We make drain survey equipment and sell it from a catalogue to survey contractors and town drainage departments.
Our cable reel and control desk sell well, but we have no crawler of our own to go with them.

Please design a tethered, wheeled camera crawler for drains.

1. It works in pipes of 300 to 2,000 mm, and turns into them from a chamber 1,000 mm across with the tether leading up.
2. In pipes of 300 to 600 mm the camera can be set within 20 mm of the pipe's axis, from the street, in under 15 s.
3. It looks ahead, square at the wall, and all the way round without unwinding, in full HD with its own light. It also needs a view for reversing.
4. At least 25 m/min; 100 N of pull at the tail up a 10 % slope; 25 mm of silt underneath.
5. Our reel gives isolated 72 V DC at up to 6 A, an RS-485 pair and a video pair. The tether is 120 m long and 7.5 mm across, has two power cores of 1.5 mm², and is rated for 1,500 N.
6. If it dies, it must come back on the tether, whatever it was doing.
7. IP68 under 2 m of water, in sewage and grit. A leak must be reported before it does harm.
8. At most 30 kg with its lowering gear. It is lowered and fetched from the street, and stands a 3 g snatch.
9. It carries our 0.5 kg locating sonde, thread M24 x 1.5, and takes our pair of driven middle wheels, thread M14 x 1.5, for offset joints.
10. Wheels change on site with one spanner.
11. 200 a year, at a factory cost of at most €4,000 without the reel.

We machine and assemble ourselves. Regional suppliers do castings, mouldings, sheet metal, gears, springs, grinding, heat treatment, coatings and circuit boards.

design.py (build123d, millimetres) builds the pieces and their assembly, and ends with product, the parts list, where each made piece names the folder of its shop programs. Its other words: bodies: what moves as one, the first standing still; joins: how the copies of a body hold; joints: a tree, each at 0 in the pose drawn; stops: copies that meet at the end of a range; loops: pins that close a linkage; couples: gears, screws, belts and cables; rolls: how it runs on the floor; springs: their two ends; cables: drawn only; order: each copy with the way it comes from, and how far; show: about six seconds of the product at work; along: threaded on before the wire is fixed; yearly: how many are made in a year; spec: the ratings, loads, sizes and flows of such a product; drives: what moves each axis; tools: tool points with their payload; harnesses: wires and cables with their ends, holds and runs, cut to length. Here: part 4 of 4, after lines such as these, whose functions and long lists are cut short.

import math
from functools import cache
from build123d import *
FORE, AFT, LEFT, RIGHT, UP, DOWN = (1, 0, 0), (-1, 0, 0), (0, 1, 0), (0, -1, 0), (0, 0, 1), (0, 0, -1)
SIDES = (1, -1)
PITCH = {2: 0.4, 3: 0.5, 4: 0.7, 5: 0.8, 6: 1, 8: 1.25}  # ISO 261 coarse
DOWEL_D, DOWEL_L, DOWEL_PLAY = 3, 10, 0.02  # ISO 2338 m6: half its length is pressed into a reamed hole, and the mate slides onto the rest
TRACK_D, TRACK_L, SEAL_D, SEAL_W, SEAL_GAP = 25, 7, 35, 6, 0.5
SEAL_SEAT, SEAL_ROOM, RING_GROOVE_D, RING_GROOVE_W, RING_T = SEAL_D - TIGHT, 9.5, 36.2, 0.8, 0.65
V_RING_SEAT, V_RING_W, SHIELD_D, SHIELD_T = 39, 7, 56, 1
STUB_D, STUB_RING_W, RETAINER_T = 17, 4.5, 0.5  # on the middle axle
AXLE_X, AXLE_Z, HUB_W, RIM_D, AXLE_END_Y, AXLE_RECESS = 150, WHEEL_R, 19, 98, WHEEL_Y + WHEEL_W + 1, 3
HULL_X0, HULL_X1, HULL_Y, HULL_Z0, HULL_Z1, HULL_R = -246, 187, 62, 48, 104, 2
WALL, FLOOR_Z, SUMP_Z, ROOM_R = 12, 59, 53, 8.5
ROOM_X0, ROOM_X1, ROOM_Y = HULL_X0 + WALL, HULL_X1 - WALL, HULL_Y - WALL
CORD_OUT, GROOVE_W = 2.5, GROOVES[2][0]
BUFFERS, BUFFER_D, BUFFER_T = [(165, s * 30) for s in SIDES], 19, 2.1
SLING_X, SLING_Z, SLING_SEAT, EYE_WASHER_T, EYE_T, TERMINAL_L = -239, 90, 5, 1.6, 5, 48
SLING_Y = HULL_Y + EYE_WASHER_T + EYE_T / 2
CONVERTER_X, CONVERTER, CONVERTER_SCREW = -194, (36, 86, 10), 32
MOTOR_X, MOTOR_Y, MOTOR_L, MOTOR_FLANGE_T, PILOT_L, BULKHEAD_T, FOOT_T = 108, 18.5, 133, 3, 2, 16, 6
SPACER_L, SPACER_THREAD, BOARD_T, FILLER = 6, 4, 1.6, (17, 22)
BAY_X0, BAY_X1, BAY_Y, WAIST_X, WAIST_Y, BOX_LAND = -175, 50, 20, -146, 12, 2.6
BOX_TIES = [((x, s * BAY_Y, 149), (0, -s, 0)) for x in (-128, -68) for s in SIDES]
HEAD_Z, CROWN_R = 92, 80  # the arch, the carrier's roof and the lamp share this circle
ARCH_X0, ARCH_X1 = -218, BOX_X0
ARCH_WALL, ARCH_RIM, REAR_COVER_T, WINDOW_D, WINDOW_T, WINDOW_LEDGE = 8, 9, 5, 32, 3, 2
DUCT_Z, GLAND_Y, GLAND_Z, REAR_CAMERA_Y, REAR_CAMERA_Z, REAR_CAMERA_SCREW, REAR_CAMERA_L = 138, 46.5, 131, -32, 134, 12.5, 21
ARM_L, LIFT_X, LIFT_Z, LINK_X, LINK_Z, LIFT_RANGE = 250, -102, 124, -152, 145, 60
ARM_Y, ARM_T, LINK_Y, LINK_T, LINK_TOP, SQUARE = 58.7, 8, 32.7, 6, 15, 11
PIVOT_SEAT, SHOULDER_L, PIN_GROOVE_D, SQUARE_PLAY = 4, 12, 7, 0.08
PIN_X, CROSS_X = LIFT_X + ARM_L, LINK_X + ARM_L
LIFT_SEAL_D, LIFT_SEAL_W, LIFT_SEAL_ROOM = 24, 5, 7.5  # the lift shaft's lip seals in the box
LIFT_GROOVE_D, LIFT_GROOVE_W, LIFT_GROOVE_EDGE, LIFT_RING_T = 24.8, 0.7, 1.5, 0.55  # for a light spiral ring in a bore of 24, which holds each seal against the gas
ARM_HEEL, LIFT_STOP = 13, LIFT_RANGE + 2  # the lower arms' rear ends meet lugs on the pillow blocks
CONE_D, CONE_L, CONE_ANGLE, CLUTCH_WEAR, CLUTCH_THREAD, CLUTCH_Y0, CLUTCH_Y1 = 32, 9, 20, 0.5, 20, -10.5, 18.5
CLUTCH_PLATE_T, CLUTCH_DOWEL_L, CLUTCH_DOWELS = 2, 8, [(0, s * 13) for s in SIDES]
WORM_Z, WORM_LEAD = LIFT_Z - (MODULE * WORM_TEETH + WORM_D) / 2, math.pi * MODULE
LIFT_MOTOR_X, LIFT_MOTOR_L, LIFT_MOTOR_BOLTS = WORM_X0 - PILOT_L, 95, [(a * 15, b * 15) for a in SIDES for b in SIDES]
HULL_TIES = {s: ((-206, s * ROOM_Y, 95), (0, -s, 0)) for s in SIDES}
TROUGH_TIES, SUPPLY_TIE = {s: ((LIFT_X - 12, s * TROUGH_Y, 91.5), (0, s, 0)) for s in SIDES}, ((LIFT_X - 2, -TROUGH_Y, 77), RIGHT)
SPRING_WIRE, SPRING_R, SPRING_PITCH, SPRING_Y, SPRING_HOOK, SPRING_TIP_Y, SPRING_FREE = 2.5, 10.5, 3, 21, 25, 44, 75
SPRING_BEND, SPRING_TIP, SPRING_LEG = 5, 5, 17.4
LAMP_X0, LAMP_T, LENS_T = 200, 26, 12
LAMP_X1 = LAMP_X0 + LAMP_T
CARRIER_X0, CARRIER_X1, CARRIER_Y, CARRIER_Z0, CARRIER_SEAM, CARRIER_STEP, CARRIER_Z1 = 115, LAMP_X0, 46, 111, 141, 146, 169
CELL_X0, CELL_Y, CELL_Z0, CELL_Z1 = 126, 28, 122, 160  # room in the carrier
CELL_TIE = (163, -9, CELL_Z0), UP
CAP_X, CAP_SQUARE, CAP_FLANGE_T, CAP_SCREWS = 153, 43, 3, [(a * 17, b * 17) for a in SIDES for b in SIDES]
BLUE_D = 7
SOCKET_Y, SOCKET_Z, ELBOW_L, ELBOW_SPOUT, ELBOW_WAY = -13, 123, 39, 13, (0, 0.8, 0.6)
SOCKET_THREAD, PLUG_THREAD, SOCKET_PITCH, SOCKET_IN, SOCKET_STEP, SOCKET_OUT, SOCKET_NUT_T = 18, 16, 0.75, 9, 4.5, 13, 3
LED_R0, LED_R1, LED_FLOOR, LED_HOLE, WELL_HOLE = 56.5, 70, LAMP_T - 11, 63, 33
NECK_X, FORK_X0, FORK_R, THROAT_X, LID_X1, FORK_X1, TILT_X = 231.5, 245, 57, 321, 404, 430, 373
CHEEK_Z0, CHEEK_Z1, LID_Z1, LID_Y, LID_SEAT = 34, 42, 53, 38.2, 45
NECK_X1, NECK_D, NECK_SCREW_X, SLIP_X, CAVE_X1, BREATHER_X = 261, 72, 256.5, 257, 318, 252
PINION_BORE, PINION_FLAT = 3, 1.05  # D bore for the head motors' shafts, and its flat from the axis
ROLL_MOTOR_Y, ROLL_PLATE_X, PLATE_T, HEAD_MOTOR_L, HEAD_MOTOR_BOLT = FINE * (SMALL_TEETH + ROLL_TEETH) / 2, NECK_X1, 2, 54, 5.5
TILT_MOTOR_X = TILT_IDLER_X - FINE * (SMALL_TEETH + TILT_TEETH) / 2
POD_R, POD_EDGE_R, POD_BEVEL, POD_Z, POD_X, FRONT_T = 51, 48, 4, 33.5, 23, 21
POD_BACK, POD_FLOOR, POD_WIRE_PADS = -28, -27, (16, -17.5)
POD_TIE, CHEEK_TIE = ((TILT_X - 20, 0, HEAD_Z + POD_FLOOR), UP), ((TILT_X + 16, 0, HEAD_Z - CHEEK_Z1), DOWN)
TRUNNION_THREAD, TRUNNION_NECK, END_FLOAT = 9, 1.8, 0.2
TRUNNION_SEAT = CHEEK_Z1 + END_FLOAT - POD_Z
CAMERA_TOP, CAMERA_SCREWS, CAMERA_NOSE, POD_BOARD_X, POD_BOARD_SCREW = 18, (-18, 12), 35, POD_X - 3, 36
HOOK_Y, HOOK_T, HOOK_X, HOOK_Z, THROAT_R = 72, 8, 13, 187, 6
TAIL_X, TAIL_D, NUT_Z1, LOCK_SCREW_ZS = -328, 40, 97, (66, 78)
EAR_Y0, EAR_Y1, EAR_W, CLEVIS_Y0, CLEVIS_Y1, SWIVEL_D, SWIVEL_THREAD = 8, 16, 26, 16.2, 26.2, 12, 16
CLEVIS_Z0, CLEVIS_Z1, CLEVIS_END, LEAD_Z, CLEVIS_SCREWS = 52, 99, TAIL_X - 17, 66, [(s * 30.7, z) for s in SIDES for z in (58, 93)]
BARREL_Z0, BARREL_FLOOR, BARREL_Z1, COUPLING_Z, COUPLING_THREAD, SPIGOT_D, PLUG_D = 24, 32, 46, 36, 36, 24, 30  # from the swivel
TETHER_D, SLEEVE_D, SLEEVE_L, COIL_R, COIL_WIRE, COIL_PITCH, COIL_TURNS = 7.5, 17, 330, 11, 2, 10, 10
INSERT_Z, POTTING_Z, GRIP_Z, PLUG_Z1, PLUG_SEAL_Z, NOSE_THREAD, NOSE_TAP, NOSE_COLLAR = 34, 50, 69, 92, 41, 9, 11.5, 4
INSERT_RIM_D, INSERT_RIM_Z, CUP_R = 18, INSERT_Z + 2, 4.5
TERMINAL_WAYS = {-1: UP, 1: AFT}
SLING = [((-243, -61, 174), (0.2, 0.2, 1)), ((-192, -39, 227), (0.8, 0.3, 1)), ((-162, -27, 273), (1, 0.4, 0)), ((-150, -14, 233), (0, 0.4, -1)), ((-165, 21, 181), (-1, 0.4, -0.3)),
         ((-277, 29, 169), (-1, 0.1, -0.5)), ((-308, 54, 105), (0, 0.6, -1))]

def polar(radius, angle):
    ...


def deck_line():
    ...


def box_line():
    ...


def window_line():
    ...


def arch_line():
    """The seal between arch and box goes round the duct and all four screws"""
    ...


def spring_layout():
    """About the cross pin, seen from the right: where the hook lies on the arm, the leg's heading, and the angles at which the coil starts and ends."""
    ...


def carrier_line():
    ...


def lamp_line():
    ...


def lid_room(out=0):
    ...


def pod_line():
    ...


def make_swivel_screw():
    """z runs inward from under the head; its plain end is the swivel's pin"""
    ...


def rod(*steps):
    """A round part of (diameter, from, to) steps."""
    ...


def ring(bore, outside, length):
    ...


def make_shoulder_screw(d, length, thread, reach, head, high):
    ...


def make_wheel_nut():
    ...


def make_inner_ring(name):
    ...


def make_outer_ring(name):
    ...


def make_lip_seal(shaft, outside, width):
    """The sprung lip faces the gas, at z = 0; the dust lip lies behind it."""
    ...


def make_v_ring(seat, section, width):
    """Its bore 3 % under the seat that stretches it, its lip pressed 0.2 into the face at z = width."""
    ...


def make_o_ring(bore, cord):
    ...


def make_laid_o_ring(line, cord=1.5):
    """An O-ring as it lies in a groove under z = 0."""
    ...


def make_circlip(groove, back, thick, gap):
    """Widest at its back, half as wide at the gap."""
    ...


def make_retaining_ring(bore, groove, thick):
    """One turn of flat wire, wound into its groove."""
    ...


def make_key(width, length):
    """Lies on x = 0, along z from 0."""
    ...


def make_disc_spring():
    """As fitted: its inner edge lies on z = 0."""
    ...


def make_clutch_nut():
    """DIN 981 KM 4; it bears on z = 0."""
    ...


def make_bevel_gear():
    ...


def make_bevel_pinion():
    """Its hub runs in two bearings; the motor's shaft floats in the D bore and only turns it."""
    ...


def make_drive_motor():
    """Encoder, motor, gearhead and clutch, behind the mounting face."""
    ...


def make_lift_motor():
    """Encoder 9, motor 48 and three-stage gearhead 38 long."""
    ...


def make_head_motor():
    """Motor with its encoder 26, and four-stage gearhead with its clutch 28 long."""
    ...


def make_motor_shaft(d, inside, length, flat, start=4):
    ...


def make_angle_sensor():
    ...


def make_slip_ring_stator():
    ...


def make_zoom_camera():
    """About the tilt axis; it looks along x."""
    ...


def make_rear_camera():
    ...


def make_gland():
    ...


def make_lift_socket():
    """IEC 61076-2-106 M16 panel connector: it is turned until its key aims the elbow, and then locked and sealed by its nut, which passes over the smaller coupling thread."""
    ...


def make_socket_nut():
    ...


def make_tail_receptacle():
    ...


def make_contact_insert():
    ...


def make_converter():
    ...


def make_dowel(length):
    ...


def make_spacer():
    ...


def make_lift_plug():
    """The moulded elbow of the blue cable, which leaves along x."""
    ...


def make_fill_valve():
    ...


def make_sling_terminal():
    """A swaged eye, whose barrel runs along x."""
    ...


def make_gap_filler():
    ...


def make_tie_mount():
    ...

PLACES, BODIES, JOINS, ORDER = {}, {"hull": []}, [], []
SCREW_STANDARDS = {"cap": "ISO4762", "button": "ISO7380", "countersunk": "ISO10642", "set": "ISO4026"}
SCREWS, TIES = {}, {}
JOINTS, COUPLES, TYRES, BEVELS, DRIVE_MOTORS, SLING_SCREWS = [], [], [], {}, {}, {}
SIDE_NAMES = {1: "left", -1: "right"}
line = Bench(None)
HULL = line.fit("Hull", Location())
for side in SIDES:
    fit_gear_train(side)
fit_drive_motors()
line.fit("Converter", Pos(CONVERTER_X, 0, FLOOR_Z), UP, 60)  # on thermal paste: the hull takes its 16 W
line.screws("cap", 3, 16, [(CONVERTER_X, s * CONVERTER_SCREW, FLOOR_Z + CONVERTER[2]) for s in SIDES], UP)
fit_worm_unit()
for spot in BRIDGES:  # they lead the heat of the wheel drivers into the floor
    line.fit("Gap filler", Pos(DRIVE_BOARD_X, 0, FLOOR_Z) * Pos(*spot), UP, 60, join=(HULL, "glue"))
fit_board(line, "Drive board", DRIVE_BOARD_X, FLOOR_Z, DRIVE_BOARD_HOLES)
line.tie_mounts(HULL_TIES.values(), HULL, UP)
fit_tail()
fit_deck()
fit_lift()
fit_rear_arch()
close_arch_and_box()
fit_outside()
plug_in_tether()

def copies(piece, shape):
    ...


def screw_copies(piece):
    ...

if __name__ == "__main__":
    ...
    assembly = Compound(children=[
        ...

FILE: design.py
        *copies("Bearing 6001 outer", make_outer_ring("6001")),  # Bearing 6001 outer
        *copies("Bearing 608 inner", make_inner_ring("608")),  # Bearing 608 inner
        *copies("Bearing 608 outer", make_outer_ring("608")),  # Bearing 608 outer
        *copies("Lip seal 25", make_lip_seal(TRACK_D, SEAL_D, SEAL_W)),  # Lip seal 25
        *copies("Lip seal 15", make_lip_seal(15, LIFT_SEAL_D, LIFT_SEAL_W)),  # Lip seal 15
        *copies("V-ring 40", make_v_ring(V_RING_SEAT, 5, V_RING_W)),  # V-ring 40
        *copies("V-ring 16", make_v_ring(STUB_D, 3, STUB_RING_W)),  # V-ring 16
        *copies("Retaining ring 35", make_retaining_ring(31.7, RING_GROOVE_D, RING_T)),  # Retaining ring 35
        *copies("Retaining ring 24", make_retaining_ring(20.4, LIFT_GROOVE_D, LIFT_RING_T)),  # Retaining ring 24
        *copies("Housing seal", make_o_ring(34.5, 2)),  # Housing seal
        *copies("Pad seal", make_o_ring(42.5, 1.5)),  # Pad seal
        *copies("Duct seal", make_laid_o_ring(arch_line())),  # Duct seal
        *copies("Plug seal", make_o_ring(21.5, 1.5)),  # Plug seal
        *copies("Neck seal", make_o_ring(68.5, 2)),  # Neck seal
        *copies("Spindle seal", make_o_ring(71.5, 2)),  # Spindle seal
        *copies("Trunnion seal", make_o_ring(11.8, 1.5)),  # Trunnion seal
        *copies("Port seal", make_o_ring(24.5, 3.55)),  # Port seal
        *copies("Screw seal", make_o_ring(4.5, 1)),  # Screw seal
        *copies("Deck seal", make_laid_o_ring(deck_line(), 2)),  # Deck seal
        *copies("Box seal", make_laid_o_ring(box_line())),  # Box seal
        *copies("Window seal", make_laid_o_ring(window_line())),  # Window seal
        *copies("Carrier seal", make_laid_o_ring(carrier_line())),  # Carrier seal
        *copies("Lamp seal", make_laid_o_ring(lamp_line())),  # Lamp seal
        *copies("Lid seal", make_laid_o_ring(lid_room(CORD_OUT))),  # Lid seal
        *copies("Pod seal", make_laid_o_ring(pod_line())),  # Pod seal
        *copies("Pin seal", make_o_ring(7.5, 1.5)),  # Pin seal
        *copies("Thread seal", make_o_ring(7.5, 1)),  # Thread seal
        *copies("Home magnet", rod((6, 0, 3))),  # Home magnet
        *copies("Lens hood", ring(24, 29.8, 8)),  # Lens hood
        *copies("Gap filler", make_gap_filler()),  # Gap filler
        *copies("Tether potting", ring(14, 15.9, GRIP_Z - POTTING_Z)),  # Tether potting
        *copies("Idler clip", make_circlip(7.6, 1.5, 0.8, 1.5)),  # Idler clip
        *copies("Circlip 15", make_circlip(14.3, 2.2, 1, 2)),  # Circlip 15
        *copies("Circlip 20", make_circlip(19, 2.6, 1.2, 2.5)),  # Circlip 20
        *copies("Key 5x20", make_key(5, 20)),  # Key 5x20
        *copies("Key 5x8", make_key(5, 8)),  # Key 5x8
        *copies("Key 6x12", make_key(6, 12)),  # Key 6x12
        *copies("Key 3x6", make_key(3, 6)),  # Key 3x6
        *copies("Wheel nut", make_wheel_nut()),  # Wheel nut
        *copies("Wheel pin", ring(3, 5.04, 28)),  # Wheel pin
        *copies("Arm washer", ring(5.3, 20, 1.5)),  # Arm washer
        *copies("Pin washer", ring(4.3, 12, 1)),  # Pin washer
        *copies("Eye washer", ring(8.4, 16, EYE_WASHER_T)),  # Eye washer
        *copies("Sealing washer", ring(3, 5.8, 1)),  # Sealing washer
        *copies("Board washer", ring(2.2, 5, 0.5)),  # Board washer
        *copies("Spacer", make_spacer()),  # Spacer
        *copies("Dowel", make_dowel(DOWEL_L)),  # Dowel
        *copies("Clutch dowel", make_dowel(CLUTCH_DOWEL_L)),  # Clutch dowel
        *copies("Disc spring", make_disc_spring()),  # Disc spring
        *copies("Clutch nut", make_clutch_nut()),  # Clutch nut
        *copies("Rest buffer", rod((BUFFER_D, 0, BUFFER_T))),  # Rest buffer
        *copies("Converter", make_converter()),  # Converter
        *copies("Pivot screw", make_shoulder_screw(8, SHOULDER_L, 6, 9, 13, 3)),  # Pivot screw
        *copies("Swivel screw", make_swivel_screw()),  # Swivel screw
        *copies("Idler screw", make_shoulder_screw(4, 5, 3, 4, 7, 2)),  # Idler screw
        *copies("Bevel gear", make_bevel_gear()),  # Bevel gear
        *copies("Bevel pinion", make_bevel_pinion()),  # Bevel pinion
        *copies("Drive motor", make_drive_motor()),  # Drive motor
        *copies("Drive motor shaft", make_motor_shaft(7.97, 7.9, 24, 1)),  # Drive motor shaft
        *copies("Lift motor", make_lift_motor()),  # Lift motor
        *copies("Lift motor shaft", make_motor_shaft(6, 5.9, 21, 0.5)),  # Lift motor shaft
        *copies("Head motor", make_head_motor()),  # Head motor
        *copies("Head motor shaft", make_motor_shaft(PINION_BORE - 0.04, 7.9, 9, 0.5, 2.7)),  # Head motor shaft
        *copies("Angle sensor", make_angle_sensor()),  # Angle sensor
        *copies("Angle sensor hub", ring(14.93, 21, 7)),  # Angle sensor hub
        *copies("Slip ring stator", make_slip_ring_stator()),  # Slip ring stator
        *copies("Slip ring rotor", rod((8, 2, 18), (5, 18, 24))),  # Slip ring rotor
        *copies("Zoom camera", make_zoom_camera()),  # Zoom camera
        *copies("Camera window", rod((40, 0, 3))),  # Camera window
        *copies("Rear camera", make_rear_camera()),  # Rear camera
        *copies("Rear window", rod((WINDOW_D, 0, WINDOW_T))),  # Rear window
        *copies("Rear lens hood", ring(8, 12, 4)),  # Rear lens hood
        *copies("Cable gland", make_gland()),  # Cable gland
        *copies("Lift socket", make_lift_socket()),  # Lift socket
        *copies("Socket nut", make_socket_nut()),  # Socket nut
        *copies("Lift plug", make_lift_plug()),  # Lift plug
        *copies("Fill valve", make_fill_valve()),  # Fill valve
        *copies("Sling terminal", make_sling_terminal()),  # Sling terminal
        *copies("Contact insert", make_contact_insert()),  # Contact insert
        *copies("Tail receptacle", make_tail_receptacle()),  # Tail receptacle
        *copies("Tether grip", ring(TETHER_D - 0.1, 20, 10.5)),  # Tether grip
        *copies("Tether sleeve", ring(8.5, SLEEVE_D, SLEEVE_L)),  # Tether sleeve
        *copies("Tie mount", make_tie_mount()),  # Tie mount
        *screw_copies("Button screw M3x6"),  # Button screw M3x6
        *screw_copies("Button screw M3x10"),  # Button screw M3x10
        *screw_copies("Button screw M4x12"),  # Button screw M4x12
        *screw_copies("Button screw M5x8"),  # Button screw M5x8
        *screw_copies("Button screw M5x10"),  # Button screw M5x10
        *screw_copies("Cap screw M2x6"),  # Cap screw M2x6
        *screw_copies("Cap screw M3x5"),  # Cap screw M3x5
        *screw_copies("Cap screw M3x6"),  # Cap screw M3x6
        *screw_copies("Cap screw M3x10"),  # Cap screw M3x10
        *screw_copies("Cap screw M3x12"),  # Cap screw M3x12
        *screw_copies("Cap screw M3x16"),  # Cap screw M3x16
        *screw_copies("Cap screw M4x10"),  # Cap screw M4x10
        *screw_copies("Cap screw M4x12"),  # Cap screw M4x12
        *screw_copies("Cap screw M4x16"),  # Cap screw M4x16
        *screw_copies("Cap screw M4x30"),  # Cap screw M4x30
        *screw_copies("Cap screw M5x12"),  # Cap screw M5x12
        *screw_copies("Cap screw M6x25"),  # Cap screw M6x25
        *screw_copies("Countersunk screw M2x5"),  # Countersunk screw M2x5
        *screw_copies("Countersunk screw M3x8"),  # Countersunk screw M3x8
        *screw_copies("Countersunk screw M3x10"),  # Countersunk screw M3x10
        *screw_copies("Countersunk screw M4x12"),  # Countersunk screw M4x12
        *screw_copies("Countersunk screw M4x25"),  # Countersunk screw M4x25
        *screw_copies("Set screw M4x6"),  # Set screw M4x6
    ])

# ---------------------------------------------------------------- product
ALUMINIUM, BRASS, BRONZE, NBR = "aluminium 6061-T6", "brass C360", "phosphor bronze", "rubber NBR"
STAINLESS_BAR, STAINLESS_PLATE, HARD_STAINLESS, SPRING_STEEL, GEAR_STEEL = "stainless steel 303", "stainless steel 304", "stainless steel 420", "stainless spring steel 301", "alloy steel 42CrMo4"
SILVER, STEEL, BLACK, OPAL = "aluminium", "stainless steel", "black rubber", "#ecebf6 plastic"  # opal acrylic lets 70% of the light through
DRIVE_MOTOR = "geared DC motor 36 V 90 W, 36 mm, flanged planetary 51:1, 4 N m at 128 rpm, with Hall encoder and electromagnetic clutch"
LIFT_MOTOR = "geared DC motor 36 V 20 W, 22 mm, flanged 26 mm planetary 150:1, 2 N m at 40 rpm, with Hall encoder"
HEAD_MOTOR = "geared DC motor 12 V 2 W, coreless, 17 mm, planetary 360:1, 0.33 N m at 18 rpm, with Hall encoder, slip clutch of 0.45 N m and 3 mm D shaft"
ANGLE_SENSOR = "hollow-shaft potentiometer 10k, with crush ribs in its bore of 15 and on its spigot, with leads"
SLIP_RING = "capsule slip ring 12.5 mm, 6 ways of 2 A"


def made(folder, material, finish, **more):
    return {"folder": folder, "material": material, "finish": finish, **more}


def unit(name, material, finish, grams, **more):
    return {"bought": name, "material": material, "finish": finish, "grams": grams, **more}


def thread(male, d, start, end, pitch=None):
    return {"male": male, "d": d, "pitch": pitch or PITCH[d], "from": start, "to": end}


def sling_end(s):
    way = Vector(TERMINAL_WAYS[s])
    return [f"{SIDE_NAMES[s]} sling eye", tuple(Vector(SLING_X, s * SLING_Y, SLING_Z) + way * TERMINAL_L), tuple(way * -s)]


def spring_ends(s):
    hook, _, start, end = spring_layout()
    (x, z), (u, v) = polar(SPRING_R, end), polar(SPRING_LEG, end + 90)
    return {"copy": f"{SIDE_NAMES[s].capitalize()} lift spring-1",
            "from": ["carrier", (CROSS_X + x + u, s * (SPRING_Y - SPRING_PITCH * (end - start) / 360), LINK_Z + z + v)],
            "to": [f"{SIDE_NAMES[s]} upper arm", (CROSS_X + hook.X, s * (LINK_Y + LINK_T / 2), LINK_Z + hook.Z)]}


# Wiring
# Rails: VIN and RTN from the reel: a fixed, isolated 72 V behind a 6 A breaker and the stop button; when they cut it, the clutches open.
#        120 m of tether (2.8 ohm) leave 61 V at the rated 3.8 A, and 56 V at the peak of 5.6 A.
#        +36V, 6 A rated and 8.2 A peak, held by the isolated converter (8.9 A), which limits its current and restarts by itself (Tail, Supply).
#        AUX, 36 V, 1.2 A, through F2 (1.6 A) of the drive board, for the clutches and the control board.
#        +12V, 1.1 A, from U1 and F2 (1.6 A) of the control board, for both cameras and the head. +3V3 is made on each of the three boards that has a controller.
# Drive board: U1, U2 (3.5 A peak) and Q1 feed the wheel motors and clutches, U3 (0.7 A peak) the lift motor; U5 reads their encoders; harnesses Left motor, Right motor, Lift motor.
# Control board: Q1 dims the lamp (Lift cable, Carrier); U5 reads the lift's angle (Lift angle), inclinometer and pressure; U3, U4 select the camera (Rear camera), and U9 drives the video pair.
# Head board: U1 (1 A) feeds the roll and tilt motors; U3 reads their encoders (Roll motor, Tilt motor) and home sensors U5, U6; Q1 dims the pod's LEDs and U3 sets the zoom (Pod).
#        U3 also reads the gas pressure of carrier, lamp and head (U7), so the reel warns of a leak in either gas space.
# An RS-485 pair (A, B) joins the reel and the three boards; the cameras' balanced analogue HD video leaves on a second twisted pair.
def socket(board, ref, **more):
    return {"board": f"{board} board-1", "ref": ref, **more}


def lead(copy, at, out, by="lead", **more):
    return {"on": copy, "by": by, "at": at, "out": out, **more}


def tie(spot, along=FORE):
    at, way = spot
    return {"tie": TIES[at], "at": tuple(Vector(at) + Vector(way) * 5.8), "along": along}


def converter_end(s):
    """The converter's solder lugs: its output in front (1), its input behind (-1)."""
    return lead("Converter-1", (CONVERTER_X + s * CONVERTER[0] / 2, -s * 27, FLOOR_Z + 5), (s, 0, 0), "solder", pitch=3, row=LEFT)


def head_plug(out, mates):
    """One half of the inline pair at which the head comes off; it lies in the lamp's well."""
    return {"by": "PicoBlade 6", "body": "carrier", "at": (WELL_X, 0, HEAD_Z - 22), "out": out, "row": UP, "mates": mates, "fitted_in_place": True}


def wires(a, b, rows, first=1):
    """Pin to pin, from rows of (net, wire, amps); first is the pin at a on which they begin."""
    return [[net, f"{a}.{first + k}", f"{b}.{1 + k}", wire, amps] for k, (net, wire, amps) in enumerate(rows)]


def pairs(video, size, data=("A", "B")):
    return [(net, f"{size} {colour}", 0.02) for net, colour in zip((f"{video}_P", f"{video}_N", *data), ("yellow", "white", "green", "blue"))]


def supply(net, size, amps):
    return [("GND", f"{size} black", amps), (net, f"{size} red", amps)]


def motor_leads(name, size, amps, fine, clutch=False):
    return [(f"{name}_1", f"{size} red", amps), (f"{name}_2", f"{size} black", amps), *([("AUX", f"{fine} orange", 0.1), ("CLUTCH", f"{fine} grey", 0.1)] if clutch else []),
            *((net, f"{fine} {colour}", 0.01) for net, colour in zip(("+3V3", "GND", f"{name}_A", f"{name}_B"), ("brown", "blue", "yellow", "white")))]


def harness(name, after, a, b, via, rows, holds=None, cover=None):
    run = ["a", *via, "b"]
    return {"name": name, "after": after, "ends": {"a": a, "b": b}, "holds": holds or {}, "runs": [{"via": run, "cover": cover} if cover else run], "wires": wires("a", "b", rows)}


TETHER_CORES = [("VID_P", "yellow", 0.02), ("VID_N", "white", 0.02), ("A", "green", 0.02), ("B", "blue", 0.02), ("VIN", "red", 3.8), ("RTN", "black", 3.8)]
SOLDER_CUPS = {str(k + 1): tuple(Vector(TAIL_X, 0, AXLE_Z + POTTING_Z) + Vector(*polar(CUP_R, 60 * k))) for k in range(len(TETHER_CORES))}
HEAD_FEED = pairs("FRONT", "AWG28 PTFE") + supply("+12V", "AWG28 PTFE", 0.9)
LAMP_FEED = [("LAMP_N", "AWG26 PTFE grey", 0.55), ("LAMP_P", "AWG26 PTFE orange", 0.55)]
LIFT_CORES = [(net, wire.split()[-1], amps) for net, wire, amps in HEAD_FEED + LAMP_FEED]
UNDER_LID, WELL_X = HEAD_Z - CHEEK_Z1 - 5, LAMP_X0 + 12
POD_LOOP = [(TILT_X + x, y, HEAD_Z - 21) for x, y in ((2, 6), (10, 8), (16, -2), (11, -18), (-3, -23), (-17, -16))]
HARNESSES = [
    {"name": "Tether", "after": "Coupling nut-1",
     "ends": {"pins": lead("Contact insert-1", (TAIL_X, 0, AXLE_Z + POTTING_Z), UP, "solder", pins=SOLDER_CUPS, fitted_in_place=True),
              "a": {"by": "strip", "body": "tail", "at": (TAIL_X, 0, AXLE_Z + GRIP_Z - 2), "along": DOWN}, "b": {"by": "open", "body": "tail", "at": (TAIL_X, 0, 600), "out": DOWN, "fitted_in_place": True}},
     "holds": {"grip": {"by": "Tether grip-1", "at": (TAIL_X, 0, AXLE_Z + GRIP_Z + 5), "along": DOWN, "after": "Contact insert-1"}}, "runs": [["b", 446, "grip", 7, "a"], ["a", 17, "pins"]],
     "wires": wires("a", "pins", [(net, f"AWG{16 if amps > 1 else 26} PTFE {colour}", amps) for net, colour, amps in TETHER_CORES]),
     "cables": [{"kind": "2x1.5 + 2 twisted pairs, aramid-reinforced yellow PUR cable", "d": TETHER_D, "from": "a", "to": "b",
                 "cores": [[net, str(k), str(k), f"{colour} {1.5 if amps > 1 else 0.14} mm2", amps] for k, (net, colour, amps) in enumerate(TETHER_CORES, 1)]}]},
    {"name": "Tail", "after": "Swivel screw-2",
     "ends": {"pins": lead("Tail receptacle-1", (TAIL_X, 0, AXLE_Z + BARREL_Z0), DOWN), "a": {"by": "strip", "at": (ROOM_X0 - 3, 0, LEAD_Z), "along": FORE},
              "in": converter_end(-1), "b": socket("Drive", "J6", fitted_in_place=True)},
     "holds": {"gland": {"by": "Cable gland-1", "at": (HULL_X0 - 12, 0, LEAD_Z), "along": FORE}, "t1": tie(HULL_TIES[-1]), "t2": tie(TROUGH_TIES[-1])},
     "runs": [["pins", 96, (TAIL_X + 9, 0, AXLE_Z - 5), (TAIL_X + 36, 0, LEAD_Z - 2), "gland", 21, "a"], ["a", 40, (-226, 14, 65), "in"],
              {"via": ["a", 80, (-225, -22, 70), (-225, -40, 88), "t1", 98, (-170, -30, 97), (-140, -27, 97), "t2", 80, (-75, -31, 96), (-57, -32, 92), "b"], "cover": "twisted"}],
     "cables": [{"kind": "2x0.75 + 2 twisted pairs, black PUR robot cable", "d": BLUE_D, "from": "pins", "to": "a",
                 "cores": [[net, str(k), str(k), f"{colour} {0.75 if amps > 1 else 0.14} mm2", amps] for k, (net, colour, amps) in enumerate(TETHER_CORES, 1)]}],
     "wires": wires("a", "b", pairs("VID", "AWG26 PTFE")) + wires("a", "in", [(net, f"0.75 mm2 PTFE {colour}", amps) for net, colour, amps in TETHER_CORES[4:]], 5)},
    harness("Supply", "Swivel screw-2", converter_end(1), socket("Drive", "J1"), [78, (-150, -28, 62), (-125, -29, 73), "t1", 65, (-84, -22, 90), (-70, -18, 97)],
            [(net, f"AWG20 silicone {colour}", 3) for net, colour in (("+36V", "red"), ("GND", "black")) for _ in SIDES], {"t1": tie(SUPPLY_TIE)}),
    *[harness(f"{SIDE_NAMES[s].capitalize()} motor", "Swivel screw-2", lead(DRIVE_MOTORS[s][0], (MOTOR_X - MOTOR_L, s * 9, AXLE_Z + 8), AFT), socket("Drive", ref, keyed="by the length of its leads"),
              [60, (-48, s * 10, 92), (-43, s * 17, 98)], motor_leads(SIDE_NAMES[s].upper(), "AWG22 PTFE", 2.4, "AWG28 PTFE", True)) for s, ref in zip(SIDES, ("J2", "J3"))],
    harness("Lift motor", "Swivel screw-2", lead("Lift motor-1", (LIFT_MOTOR_X - LIFT_MOTOR_L + 5, 11, WORM_Z), LEFT), socket("Drive", "J4"),
            [55, (-225, 36, 90), "t1", 98, (-170, 30, 97), (-140, 27, 97), "t2", 60, (-78, 21, 91)], motor_leads("LIFT", "AWG24 PTFE", 0.6, "AWG28 PTFE"), {"t1": tie(HULL_TIES[1]), "t2": tie(TROUGH_TIES[1])}),
    harness("Board link", "Swivel screw-2", socket("Drive", "J5"), socket("Control", "J1", after="@deck"), [88, (-57, 0, 96), (-55, 0, 128), (-48, 0, 136)],
            pairs("VID", "AWG28 PTFE") + supply("AUX", "AWG24 PTFE", 1), cover="twisted"),
    harness("Lift angle", "@deck", lead("Angle sensor-1", (LIFT_X + 13.5, 4.5 - BAY_Y, LIFT_Z), FORE), socket("Control", "J4"), [70, (-58, -14, 128), (-40, -12, 134)],
            [(net, f"AWG28 PTFE {colour}", 0.01) for net, colour in (("+3V3", "brown"), ("ANGLE", "white"), ("GND", "blue"))]),
    harness("Rear camera", "@rear arch", lead("Rear camera-1", (-205, REAR_CAMERA_Y + 9.5, REAR_CAMERA_Z), LEFT), socket("Control", "J3"),
            [104, (-198, -4, DUCT_Z), (-175, -3, DUCT_Z), (-148, -8, 147), "t1", 61, "t2", 62, (-38, -4, 144)], pairs("REAR", "AWG28 PTFE", ()) + supply("+12V", "AWG28 PTFE", 0.2), {"t1": tie(BOX_TIES[1]), "t2": tie(BOX_TIES[3])}, "twisted"),
    {"name": "Lift cable", "after": "@rear arch",
     "ends": {"plug": {"on": "Lift socket-1", "drawn": "Lift plug-1", "by": "M16 8", "out": ELBOW_WAY, "at": tuple(Vector(CARRIER_X0 - ELBOW_L, SOCKET_Y, SOCKET_Z) + Vector(ELBOW_WAY) * ELBOW_SPOUT)},
              "a": {"by": "strip", "at": (-197, GLAND_Y, GLAND_Z), "along": AFT}, "b": socket("Control", "J2", fitted_in_place=True)},
     "holds": {"arm": {"tie": "Upper arm-1", "at": (-40, LINK_Y + LINK_T / 2, LINK_Z + LINK_TOP + BLUE_D / 2 + 0.2), "along": AFT},
               "gland": {"by": "Cable gland-2", "at": (ARCH_X1 + 12, GLAND_Y, GLAND_Z), "along": AFT}, "t1": tie(BOX_TIES[0]), "t2": tie(BOX_TIES[2])},
     "runs": [["plug", 180, (62, 22, 160), (20, 35, 172), "arm", 151, (-75, 42, 163), (-115, 47, 146), "gland", 23, "a"],
              {"via": ["a", 135, (-209, 26, 135), (-198, 4, DUCT_Z), (-175, 3, DUCT_Z), (-148, 8, 147), "t1", 61, "t2", 68, (-30, 9, 145), "b"], "cover": "twisted"}],
     "cables": [{"kind": "4x2x0.2 screened twisted pairs, blue PUR robot cable", "d": BLUE_D, "from": "plug", "to": "a", "cores": [[net, str(k), str(k), colour, amps] for k, (net, colour, amps) in enumerate(LIFT_CORES, 1)]}],
     "wires": wires("a", "b", [(net, f"AWG24 PTFE {colour}", amps) for net, colour, amps in LIFT_CORES])},
    {"name": "Carrier", "after": "Thermal pad-1",
     "ends": {"a": lead("Lift socket-1", (CARRIER_X0 + SOCKET_IN, SOCKET_Y, SOCKET_Z), FORE), "b": head_plug(LEFT, "Stator.a"), "lamp": socket("Lamp", "J1", out=AFT)},
     "holds": {"t1": {**tie(CELL_TIE), "after": "Lift socket-1"}},
     "runs": [{"via": ["a", 42, "t1", 112, (LAMP_X0 + 3, 0, HEAD_Z + WELL_HOLE), (WELL_X, 22, HEAD_Z + 18), (WELL_X, 27, HEAD_Z - 10), "b"], "cover": "twisted"},
              ["t1", 120, (186, 14, 128), (168, 18, 146), (LAMP_X0 - 12, 0, HEAD_Z + LED_HOLE), (LAMP_X0 + 4, 0, HEAD_Z + LED_HOLE), "lamp"]],
     "wires": wires("a", "b", HEAD_FEED) + wires("a", "lamp", LAMP_FEED, 7)},
    harness("Stator", "@head", head_plug(RIGHT, "Carrier.b"), lead("Slip ring stator-1", (SLIP_X, 0, HEAD_Z), AFT), [94, (WELL_X - 2, -24, HEAD_Z - 8), (WELL_X, -6, HEAD_Z), (LAMP_X1, 0, HEAD_Z)], HEAD_FEED, cover="twisted"),
    harness("Slip ring", "Head board-1", lead("Slip ring rotor-1", (SLIP_X + 24, 0, HEAD_Z), FORE), socket("Head", "J1"), [68, (290, 0, HEAD_Z - 10), (280, 0, HEAD_Z - 37)], HEAD_FEED, cover="twisted"),
    harness("Roll motor", "Head board-1", lead("Head motor-2", (ROLL_PLATE_X + HEAD_MOTOR_L - 3, ROLL_MOTOR_Y - 4.8, HEAD_Z - 6.4), (0, -0.6, -0.8)), socket("Head", "J2"), [70, (298, 13, HEAD_Z - 22), (281, 11, HEAD_Z - 37)],
            motor_leads("ROLL", "AWG28 PTFE", 0.25, "AWG30 PTFE")),
    harness("Tilt motor", "Head board-1", lead("Head motor-1", (TILT_MOTOR_X, 0, HEAD_Z + CHEEK_Z1 - PLATE_T - HEAD_MOTOR_L), DOWN), socket("Head", "J3"), [60, (296, -7, HEAD_Z - 25), (281, -11, HEAD_Z - 37)],
            motor_leads("TILT", "AWG28 PTFE", 0.25, "AWG30 PTFE")),
    {"name": "Pod", "after": "Head board-1",
     "ends": {"a": socket("Head", "J4", fitted_in_place=True), "b": lead("Zoom camera-1", (TILT_X - 6, 17, HEAD_Z - 14), DOWN), "light": socket("Pod", "J1", out=AFT)},
     "holds": {"t0": tie(CHEEK_TIE, RIGHT), "t1": tie(POD_TIE, LEFT)},
     # The wires lie loose in the trunnion, and three quarters of a turn of slack under the camera winds and unwinds with the tilt.
     "runs": [{"via": ["a", 52, (TILT_X - 10, 9, UNDER_LID - 1), (TILT_X + 7, 12, UNDER_LID - 1), "t0", 156, (TILT_X + 9, -11, UNDER_LID - 1), (TILT_X + 1, -6, UNDER_LID - 1),
                       (TILT_X, 0, HEAD_Z - CHEEK_Z0), *POD_LOOP, "t1"], "cover": "twisted"},
              {"via": ["t1", 28, (TILT_X - 14, 12, HEAD_Z - 22), "b"], "cover": "twisted"},
              ["t1", 88, (TILT_X - 22, 17, HEAD_Z - 20), (TILT_X - 14, 24, HEAD_Z - 8), (TILT_X - 2, 24, HEAD_Z - 8), (TILT_X + 8, 17, HEAD_Z - 19), "light"]],
     "wires": wires("a", "b", pairs("FRONT", "AWG30 PTFE", ("ZOOM_TX", "ZOOM_RX")) + supply("+12V", "AWG28 PTFE", 0.35)) + wires("a", "light", [("LIGHT_N", "AWG28 PTFE grey", 0.25), ("+12V", "AWG28 PTFE orange", 0.25)], 7)},
]

product = {
    "name": "Pipe inspection crawler",
    "yearly": 200,

    "pieces": {
        "Hull": made("hull", ALUMINIUM, "#aaa79e anodised"),
        "Deck": made("deck", ALUMINIUM, SILVER),
        "Box": made("box", ALUMINIUM, SILVER),
        "Box cover": made("box_cover", ALUMINIUM, "black paint"),
        "Cover gasket": made("cover_gasket", NBR, BLACK),
        "Rear arch": made("rear_arch", ALUMINIUM, SILVER),
        "Rear cover": made("rear_cover", ALUMINIUM, SILVER),
        "Rim": made("rim", ALUMINIUM, SILVER),
        "Tyre": made("tyre", NBR, BLACK),
        "Axle": made("axle", STAINLESS_BAR, STEEL),
        "Middle axle": made("middle_axle", HARD_STAINLESS, "blackened steel"),
        "Axle housing": made("axle_housing", STAINLESS_BAR, STEEL),
        "Hook pad": made("hook_pad", ALUMINIUM, SILVER),
        "Axle gear": made("axle_gear", GEAR_STEEL, "blackened steel"),
        "Idler gear": made("idler_gear", GEAR_STEEL, "blackened steel"),
        "Idler pin": made("idler_pin", STAINLESS_BAR, STEEL),
        "Axle spacer": made("axle_spacer", ALUMINIUM, SILVER),
        "Motor bulkhead": made("motor_bulkhead", ALUMINIUM, SILVER),
        "Worm bracket": made("worm_bracket", ALUMINIUM, SILVER),
        "Worm": made("worm", GEAR_STEEL, "steel"),
        "Lift shaft": made("lift_shaft", STAINLESS_BAR, STEEL),
        "Left pillow block": made("left_pillow_block", ALUMINIUM, SILVER),
        "Right pillow block": made("right_pillow_block", ALUMINIUM, SILVER),
        "Shaft bush": made("shaft_bush", BRONZE, "bronze"),
        "Pivot bush": made("pivot_bush", BRONZE, "bronze"),
        "Lower arm": made("lower_arm", STAINLESS_PLATE, STEEL),
        "Upper arm": made("upper_arm", STAINLESS_PLATE, STEEL),
        "Arm pin": made("arm_pin", STAINLESS_BAR, STEEL),
        "Cross pin": made("cross_pin", STAINLESS_BAR, STEEL),
        "Spring arbor": made("spring_arbor", "acetal (POM)", "black plastic"),
        "Left lift spring": made("left_lift_spring", SPRING_STEEL, STEEL, flexible=True),
        "Right lift spring": made("right_lift_spring", SPRING_STEEL, STEEL, flexible=True),
        "Carrier": made("carrier", ALUMINIUM, SILVER, threads=[thread(False, 24, (CAP_X, 0, CARRIER_Z1), (CAP_X, 0, CELL_Z1), 1.5)]),
        "Left bracket": made("left_bracket", ALUMINIUM, SILVER),
        "Right bracket": made("right_bracket", ALUMINIUM, SILVER),
        "Port flange": made("port_flange", ALUMINIUM, SILVER),
        "Port cap": made("port_cap", ALUMINIUM, SILVER, threads=[thread(True, 24, (0, 0, 5.5), (0, 0, 12), 1.5)]),
        "Lamp housing": made("lamp_housing", ALUMINIUM, SILVER),
        "Lamp cover": made("lamp_cover", "acrylic", OPAL),
        "Thermal pad": made("thermal_pad", "silicone", "grey rubber"),
        "Spindle": made("spindle", "aluminium 7075-T6", SILVER),
        "Neck": made("neck", ALUMINIUM, SILVER),
        "Fork": made("fork", ALUMINIUM, SILVER),
        "Cheek lid": made("cheek_lid", ALUMINIUM, SILVER),
        "Pod": made("pod", ALUMINIUM, SILVER, threads=[thread(False, TRUNNION_THREAD, (0, 0, TRUNNION_NECK - POD_Z), (0, 0, POD_FLOOR), 0.75)]),
        "Pod front": made("pod_front", "acrylic", OPAL),
        "Tilt wheel": made("tilt_wheel", STAINLESS_BAR, STEEL),
        "Hollow trunnion": made("hollow_trunnion", STAINLESS_BAR, STEEL, threads=[thread(True, TRUNNION_THREAD, (0, 0, TRUNNION_SEAT + TRUNNION_NECK), (0, 0, TRUNNION_SEAT + 6), 0.75)]),
        "Tilt idler": made("tilt_idler", BRASS, "brass"),
        "Head pinion": made("head_pinion", STAINLESS_BAR, STEEL),
        "Roll gear": made("roll_gear", BRASS, "brass"),
        "Roll motor plate": made("roll_motor_plate", ALUMINIUM, SILVER),
        "Tilt motor plate": made("tilt_motor_plate", STAINLESS_PLATE, STEEL),
        "Guard": made("guard", SPRING_STEEL, STEEL),
        "Guard block": made("guard_block", ALUMINIUM, SILVER),
        "Hook": made("hook", STAINLESS_PLATE, STEEL),
        "Lifting yoke": made("lifting_yoke", STAINLESS_PLATE, STEEL),
        "Tail socket": made("tail_socket", ALUMINIUM, SILVER, threads=[thread(False, SWIVEL_THREAD, (TAIL_X, s * CLEVIS_Y1, AXLE_Z), (TAIL_X, s * CLEVIS_Y0, AXLE_Z), 1.5) for s in SIDES]),
        "Swivel screw": made("swivel_screw", STAINLESS_BAR, STEEL, threads=[thread(True, SWIVEL_THREAD, (0, 0, 2.5), (0, 0, CLEVIS_Y1 - CLEVIS_Y0), 1.5)]),
        "Tail barrel": made("tail_barrel", ALUMINIUM, SILVER, threads=[thread(True, COUPLING_THREAD, (0, 0, COUPLING_Z), (0, 0, BARREL_Z1), 1.5)]),
        "Plug shell": made("plug_shell", ALUMINIUM, SILVER, threads=[thread(False, 24, (0, 0, PLUG_Z1), (0, 0, PLUG_Z1 - NOSE_TAP), 1.5)]),
        "Coupling nut": made("coupling_nut", ALUMINIUM, SILVER, threads=[thread(False, COUPLING_THREAD, (0, 0, COUPLING_Z - 1), (0, 0, BARREL_Z1 + 1), 1.5)]),
        "Gland nose": made("gland_nose", ALUMINIUM, "#b8404c anodised", threads=[thread(True, 24, (0, 0, -2.5), (0, 0, -NOSE_THREAD), 1.5)]),
        "Tail spring": made("tail_spring", SPRING_STEEL, STEEL, flexible=True),
        "Drive board": made("drive_board", "FR4", "green plastic"),
        "Control board": made("control_board", "FR4", "green plastic"),
        "Head board": made("head_board", "FR4", "green plastic"),
        "Lamp board": made("lamp_board", "FR4", "white plastic"),
        "Pod board": made("pod_board", "FR4", "white plastic"),
        "Seal sleeve": made("seal_sleeve", HARD_STAINLESS, STEEL),
        "Grit shield": made("grit_shield", STAINLESS_PLATE, STEEL),
        "Seal retainer": made("seal_retainer", STAINLESS_PLATE, STEEL),
        "Clutch hub": made("clutch_hub", GEAR_STEEL, "steel", threads=[thread(True, CLUTCH_THREAD, (0, 0, CLUTCH_Y0), (0, 0, -CLUTCH_PLATE_T - 0.5), 1)]),
        "Clutch plate": made("clutch_plate", STAINLESS_PLATE, STEEL),
        "Bearing 6804 inner": {"bought": "BEARING 6804"},
        "Bearing 6804 outer": {"bought": "BEARING 6804"},
        "Bearing 6801 inner": {"bought": "BEARING 6801"},
        "Bearing 6801 outer": {"bought": "BEARING 6801"},
        "Bearing 6902 inner": {"bought": "BEARING 6902"},
        "Bearing 6902 outer": {"bought": "BEARING 6902"},
        "Bearing 6201 inner": {"bought": "BEARING 6201"},
        "Bearing 6201 outer": {"bought": "BEARING 6201"},
        "Bearing 6001 inner": {"bought": "BEARING 6001"},
        "Bearing 6001 outer": {"bought": "BEARING 6001"},
        "Bearing 608 inner": {"bought": "BEARING 608"},
        "Bearing 608 outer": {"bought": "BEARING 608"},
        "Lip seal 25": unit("double lip shaft seal 25x35x6 NBR, pressure type for 5 bar, with stainless garter", NBR, BLACK, 6),
        "Lip seal 15": unit("double lip shaft seal 15x24x5 NBR, pressure type for 5 bar, with stainless garter", NBR, BLACK, 3),
        "V-ring 40": unit("V-ring axial lip seal VA-40 NBR", NBR, BLACK, 4),
        "V-ring 16": unit("V-ring axial lip seal VA-16 NBR", NBR, BLACK, 0.8),
        "Retaining ring 35": unit("spiral retaining ring, light series, for a bore of 35, stainless", SPRING_STEEL, STEEL, 1.2, flexible=True),
        "Retaining ring 24": unit("spiral retaining ring, light series, for a bore of 24, stainless", SPRING_STEEL, STEEL, 0.6, flexible=True),
        "Housing seal": {"bought": "ORING 34.5x2"},
        "Pad seal": {"bought": "ORING 42.5x1.5"},
        "Duct seal": unit("O-ring 48x1.5 NBR, laid in its groove", NBR, BLACK, 0.3),
        "Plug seal": {"bought": "ORING 21.5x1.5"},
        "Neck seal": {"bought": "ORING 68.5x2"},
        "Spindle seal": {"bought": "ORING 71.5x2"},
        "Trunnion seal": {"bought": "ORING 11.8x1.5"},
        "Port seal": {"bought": "ORING 24.5x3.55"},
        "Screw seal": {"bought": "ORING 4.5x1"},
        "Deck seal": unit("O-ring 320x2 NBR, laid in its groove", NBR, BLACK, 4),
        "Box seal": unit("O-ring 180x1.5 NBR, laid in its groove", NBR, BLACK, 1.3),
        "Window seal": unit("O-ring 85x1.5 NBR, laid in its groove", NBR, BLACK, 0.6),
        "Carrier seal": unit("O-ring 72x1.5 NBR, laid in its groove", NBR, BLACK, 0.5),
        "Lamp seal": unit("O-ring 185x1.5 NBR, laid in its groove", NBR, BLACK, 1.3),
        "Lid seal": unit("O-ring 120x1.5 NBR, laid in its groove", NBR, BLACK, 0.8),
        "Pod seal": unit("O-ring 80x1.5 NBR, laid in its groove", NBR, BLACK, 0.6),
        "Pin seal": {"bought": "ORING 7.5x1.5"},
        "Thread seal": {"bought": "ORING 7.5x1"},
        "Home magnet": {"bought": "MAGNET 6x3"},
        "Lens hood": unit("black foam ring 24x30x8", "foam", BLACK, 0.2),
        "Gap filler": unit("self-adhesive thermal gap filler 6 W/mK, 17x22x6.8", "silicone", "grey rubber", 8),
        "Tether potting": unit("epoxy potting compound, 4 ml", "resin", "black plastic", 5),
        "Idler clip": unit("circlip DIN 471 8x0.8", "spring steel", "blackened steel", 0.2, flexible=True),
        "Circlip 15": unit("circlip DIN 471 15x1", "spring steel", "blackened steel", 0.7, flexible=True),
        "Circlip 20": unit("circlip DIN 471 20x1.2", "spring steel", "blackened steel", 1.3, flexible=True),
        "Key 5x20": unit("parallel key DIN 6885 A 5x5x20", STAINLESS_PLATE, STEEL, 3.7),
        "Key 5x8": unit("parallel key DIN 6885 A 5x5x8", STAINLESS_PLATE, STEEL, 1.4),
        "Key 6x12": unit("parallel key DIN 6885 A 6x6x12", STAINLESS_PLATE, STEEL, 3),
        "Key 3x6": unit("parallel key DIN 6885 A 3x3x6", STAINLESS_PLATE, STEEL, 0.4),
        "Wheel nut": {"bought": "ISO4035 M20x1.5", "finish": STEEL},
        "Wheel pin": unit("spring pin ISO 8752 5x28", "spring steel", "blackened steel", 2.7),
        "Arm washer": unit("wide washer 5.3x20x1.5 A2", STAINLESS_PLATE, STEEL, 3.4),
        "Pin washer": unit("washer ISO 7093 M4 A2", STAINLESS_PLATE, STEEL, 0.8),
        "Eye washer": {"bought": "ISO7089 M8", "finish": STEEL},
        "Sealing washer": unit("nylon sealing washer 3x5.8x1", "PA6", "white plastic", 0.02),
        "Board washer": unit("self-adhesive nylon washer 2.2x5x0.5", "PA6", "white plastic", 0.01),
        "Spacer": unit("hexagon standoff M3x6, male and female", BRASS, "nickel", 1.3, threads=[thread(True, 3, (0, 0, 0), (0, 0, -SPACER_THREAD)), thread(False, 3, (0, 0, SPACER_L), (0, 0, SPACER_L - SPACER_THREAD))]),
        "Dowel": {"bought": "ISO2338 3x10", "finish": STEEL},
        "Clutch dowel": {"bought": "ISO2338 3x8", "finish": STEEL},
        "Disc spring": unit("disc spring DIN 2093 A 40, 40x20.4x2.25, free height 3.15", "spring steel", "blackened steel", 16),
        "Clutch nut": unit("slotted lock nut DIN 981 KM 4, M20x1", "steel", "steel", 19, threads=[thread(False, CLUTCH_THREAD, (0, 0, 0), (0, 0, -6), 1)]),
        "Rest buffer": unit("self-adhesive rubber bumper 19x2.1", NBR, BLACK, 0.8),
        "Converter": unit("isolated DC-DC converter, 43-110 V to 36 V, 320 W, chassis mount, with input filter, current limit and automatic restart", ALUMINIUM, "black paint", 95),
        "Pivot screw": unit("low-head shoulder screw 8x12, M6x9, A2", STAINLESS_PLATE, STEEL, 9, threads=[thread(True, 6, (0, 0, -12), (0, 0, -21))]),
        "Idler screw": unit("low-head shoulder screw 4x5 M3 A2", STAINLESS_PLATE, STEEL, 1.2, threads=[thread(True, 3, (0, 0, -5), (0, 0, -9))]),
        "Worm wheel": unit("stock throated worm wheel, module 1.5, 40 teeth, for a right-hand single worm of 25, recessed and bored to a 40 degree cone by its supplier", BRONZE, "bronze", 220),
        "Bevel gear": unit("stock bevel gear, module 1.5, 30 teeth, hardened, bore 15 with keyway", "steel C45", "blackened steel", 75),
        "Bevel pinion": unit("stock bevel pinion, module 1.5, 15 teeth, hardened, hub ground to 15 m5, D bore 8", "steel C45", "blackened steel", 30),
        "Drive motor": unit(DRIVE_MOTOR, "steel", "steel", 640),
        "Drive motor shaft": unit(DRIVE_MOTOR, "steel", "steel", 12),
        "Lift motor": unit(LIFT_MOTOR, "steel", "steel", 240),
        "Lift motor shaft": unit(LIFT_MOTOR, "steel", "steel", 5),
        "Head motor": unit(HEAD_MOTOR, "steel", "steel", 57, threads=[thread(False, 2, (0, s * HEAD_MOTOR_BOLT, 0), (0, s * HEAD_MOTOR_BOLT, -4)) for s in SIDES]),
        "Head motor shaft": unit(HEAD_MOTOR, "steel", "steel", 1),
        "Angle sensor": unit(ANGLE_SENSOR, "PBT-GF30", "black plastic", 6),
        "Angle sensor hub": unit(ANGLE_SENSOR, "acetal (POM)", "white plastic", 2),
        "Slip ring stator": unit(SLIP_RING, "PC", "black plastic", 8),
        "Slip ring rotor": unit(SLIP_RING, "PC", "black plastic", 3),
        "Zoom camera": unit("10x zoom camera block 1920x1080, balanced analogue HD output, 12 V 4 W", "ABS", "black plastic", 90, threads=[thread(False, 3, (x, 0, CAMERA_TOP), (x, 0, CAMERA_TOP - 5)) for x in CAMERA_SCREWS]),
        "Camera window": unit("toughened anti-fog glass 40x3", "glass", "clear", 9),
        "Rear camera": unit("board camera with LED ring, balanced analogue HD output, 12 V 2 W", "ABS", "black plastic", 14),
        "Rear window": unit("toughened anti-fog glass 32x3", "glass", "clear", 6),
        "Rear lens hood": unit("self-adhesive black foam ring 8x12x4", "foam", BLACK, 0.03),
        "Cable gland": unit("IP68 brass cable gland, thread M12x1.5, with O-ring, for 7 mm cable", BRASS, "nickel", 14, threads=[thread(True, 12, (0, 0, 0), (0, 0, -8), 1.5)]),
        "Lift socket": unit("positionable M16 panel connector, 8 poles, 60 V 5 A, mounting thread M18x0.75, screened, IP68, with twisted leads", BRASS, "nickel", 22,
                            threads=[thread(True, SOCKET_THREAD, (0, 0, SOCKET_STEP), (0, 0, -SOCKET_IN), SOCKET_PITCH), thread(True, PLUG_THREAD, (0, 0, SOCKET_STEP), (0, 0, SOCKET_OUT), SOCKET_PITCH)]),
        "Socket nut": unit("sealing lock nut M18x0.75 with O-ring", BRASS, "nickel", 4, threads=[thread(False, SOCKET_THREAD, (0, 0, 0), (0, 0, SOCKET_NUT_T), SOCKET_PITCH)]),
        "Lift plug": unit("M16 angled plug, 8 poles, 60 V 5 A, IP68, moulded on its cable", "PA6", "#2b8fe0 plastic", 26, threads=[thread(False, PLUG_THREAD, (0, 0, SOCKET_STEP + 1.5), (0, 0, SOCKET_OUT), SOCKET_PITCH)]),
        "Fill valve": unit("nitrogen fill valve with cap and O-ring, thread M8", BRASS, "nickel", 13, threads=[thread(True, 8, (0, 0, 0), (0, 0, -10))]),
        "Sling terminal": unit("swaged eye terminal for 4 mm wire rope, hole 8.5, A4", "stainless steel 316", STEEL, 20),
        "Contact insert": unit("keyed, flanged plug insert, 6 solder contacts, 160 V 10 A, 16 mm", "PBT-GF30", "black plastic", 5),
        "Tail receptacle": unit("keyed bulkhead receptacle M16x1.5, 6 contacts, 160 V 10 A, IP68, with O-ring, moulded on its PUR lead", BRASS, "nickel", 16, threads=[thread(True, 16, (0, 0, BARREL_FLOOR), (0, 0, BARREL_Z0), 1.5)]),
        "Tether grip": unit("gland sealing insert 20x10.5 for 7.5 mm cable, NBR", NBR, BLACK, 3),
        "Tether sleeve": unit("polyurethane hose 17x8.5, 330 long", "TPU", "#dccbb0 plastic", 68),
        "Tie mount": unit("adhesive cable tie mount 12x12", "PA6", "white plastic", 0.3),
        **{piece: {"bought": f"{SCREW_STANDARDS[kind]} M{d}x{length}", "finish": STEEL} for piece, (kind, d, length) in SCREWS.items()},
    },
    "bodies": BODIES,
    "joins": JOINS,
    "joints": JOINTS,
    "couples": COUPLES,
    "loops": [{"between": [f"{SIDE_NAMES[s]} upper arm", "carrier"], "at": (CROSS_X, s * LINK_Y, LINK_Z), "axis": LEFT} for s in SIDES],
    "springs": [spring_ends(s) for s in SIDES],
    "stops": [{"joint": "tail swivel", "at": 90, "between": ["Tail barrel-1", "Tail socket-1"]}, {"joint": "lift", "at": 0, "between": ["Carrier-1", "Rest buffer-1"]},
              {"joint": "lift", "at": LIFT_STOP, "between": ["Lower arm-1", "Left pillow block-1"]}],
    "rolls": {"along": FORE, "wheels": TYRES, "driven_by": "left wheels"},  # both sides drive, and their difference steers
    "drives": [
        *[{"joint": f"{SIDE_NAMES[s]} wheels", "by": DRIVE_MOTORS[s], "rated": 7.5, "peak": 10.5, "speed": 384} for s in SIDES],  # 4 N m x 2 x 0.94
        {"joint": "lift", "by": ["Lift motor-1", "Lift motor shaft-1"], "rated": 30, "peak": 39, "speed": 6},  # 2 N m x 40 x 0.42; the worm locks itself, and its wheel slips at 40
        {"joint": "head tilt", "by": ["Head motor-1", "Head motor shaft-1"], "rated": 0.8, "peak": 1.2, "speed": 36},
        {"joint": "head roll", "by": ["Head motor-2", "Head motor shaft-2"], "rated": 0.9, "peak": 1.3, "speed": 36},
    ],
    "tools": [{"on": "Port cap-1", "at": (CAP_X, 0, CARRIER_Z1 + CAP_FLANGE_T), "payload_kg": 0.5},
              {"on": "Camera window-1", "at": (TILT_X + POD_X + FRONT_T, 0, HEAD_Z), "payload_kg": 0}],
    # The recovery sling: coated wire rope between two swaged eyes; it carries no current.
    "cables": [{"d": 8, "finish": "yellow plastic", "through": [sling_end(-1), *(["hull", at, way] for at, way in SLING), sling_end(1)]}],
    "harnesses": HARNESSES,
    "order": ORDER,
    "show": [
        {"move": {"yoke.slide": -24}, "seconds": 0.3},
        {"move": {"yoke.turn": 3}, "seconds": 0.3},
        {"move": {"yoke.slide": 250, "tail swivel": 90}, "seconds": 0.8},
        {"move": {"left wheels": 300, "right wheels": 300}, "seconds": 1.5},
        {"move": {"lift": 55}, "seconds": 1.5},
        {"move": {"head tilt": -85}, "seconds": 0.8},
        {"move": {"head roll": 360}, "seconds": 2},
    ],
    "spec": {"grams": 26000, "volts": 36, "watts": 216, "ip": 68,
             "loads": [*[{"on": f"Hook-{k}", "newtons": 370, "way": UP, "at": (HOOK_X, s * (HOOK_Y + HOOK_T / 2), HOOK_Z + THROAT_R)} for k, s in enumerate(SIDES, 1)],  # a snatch of 3 g
                       {"on": "Tail socket-1", "newtons": 1500, "way": AFT, "at": (TAIL_X, 0, AXLE_Z)},  # the tether's rated pull
                       *[{"on": SLING_SCREWS[s], "newtons": 750, "way": AFT, "at": (SLING_X, s * SLING_Y, SLING_Z)} for s in SIDES],  # the same on the sling
                       {"joint": "lift", "newton_metres": 30}, {"in": "Hull-1", "bar": 1}]},
}
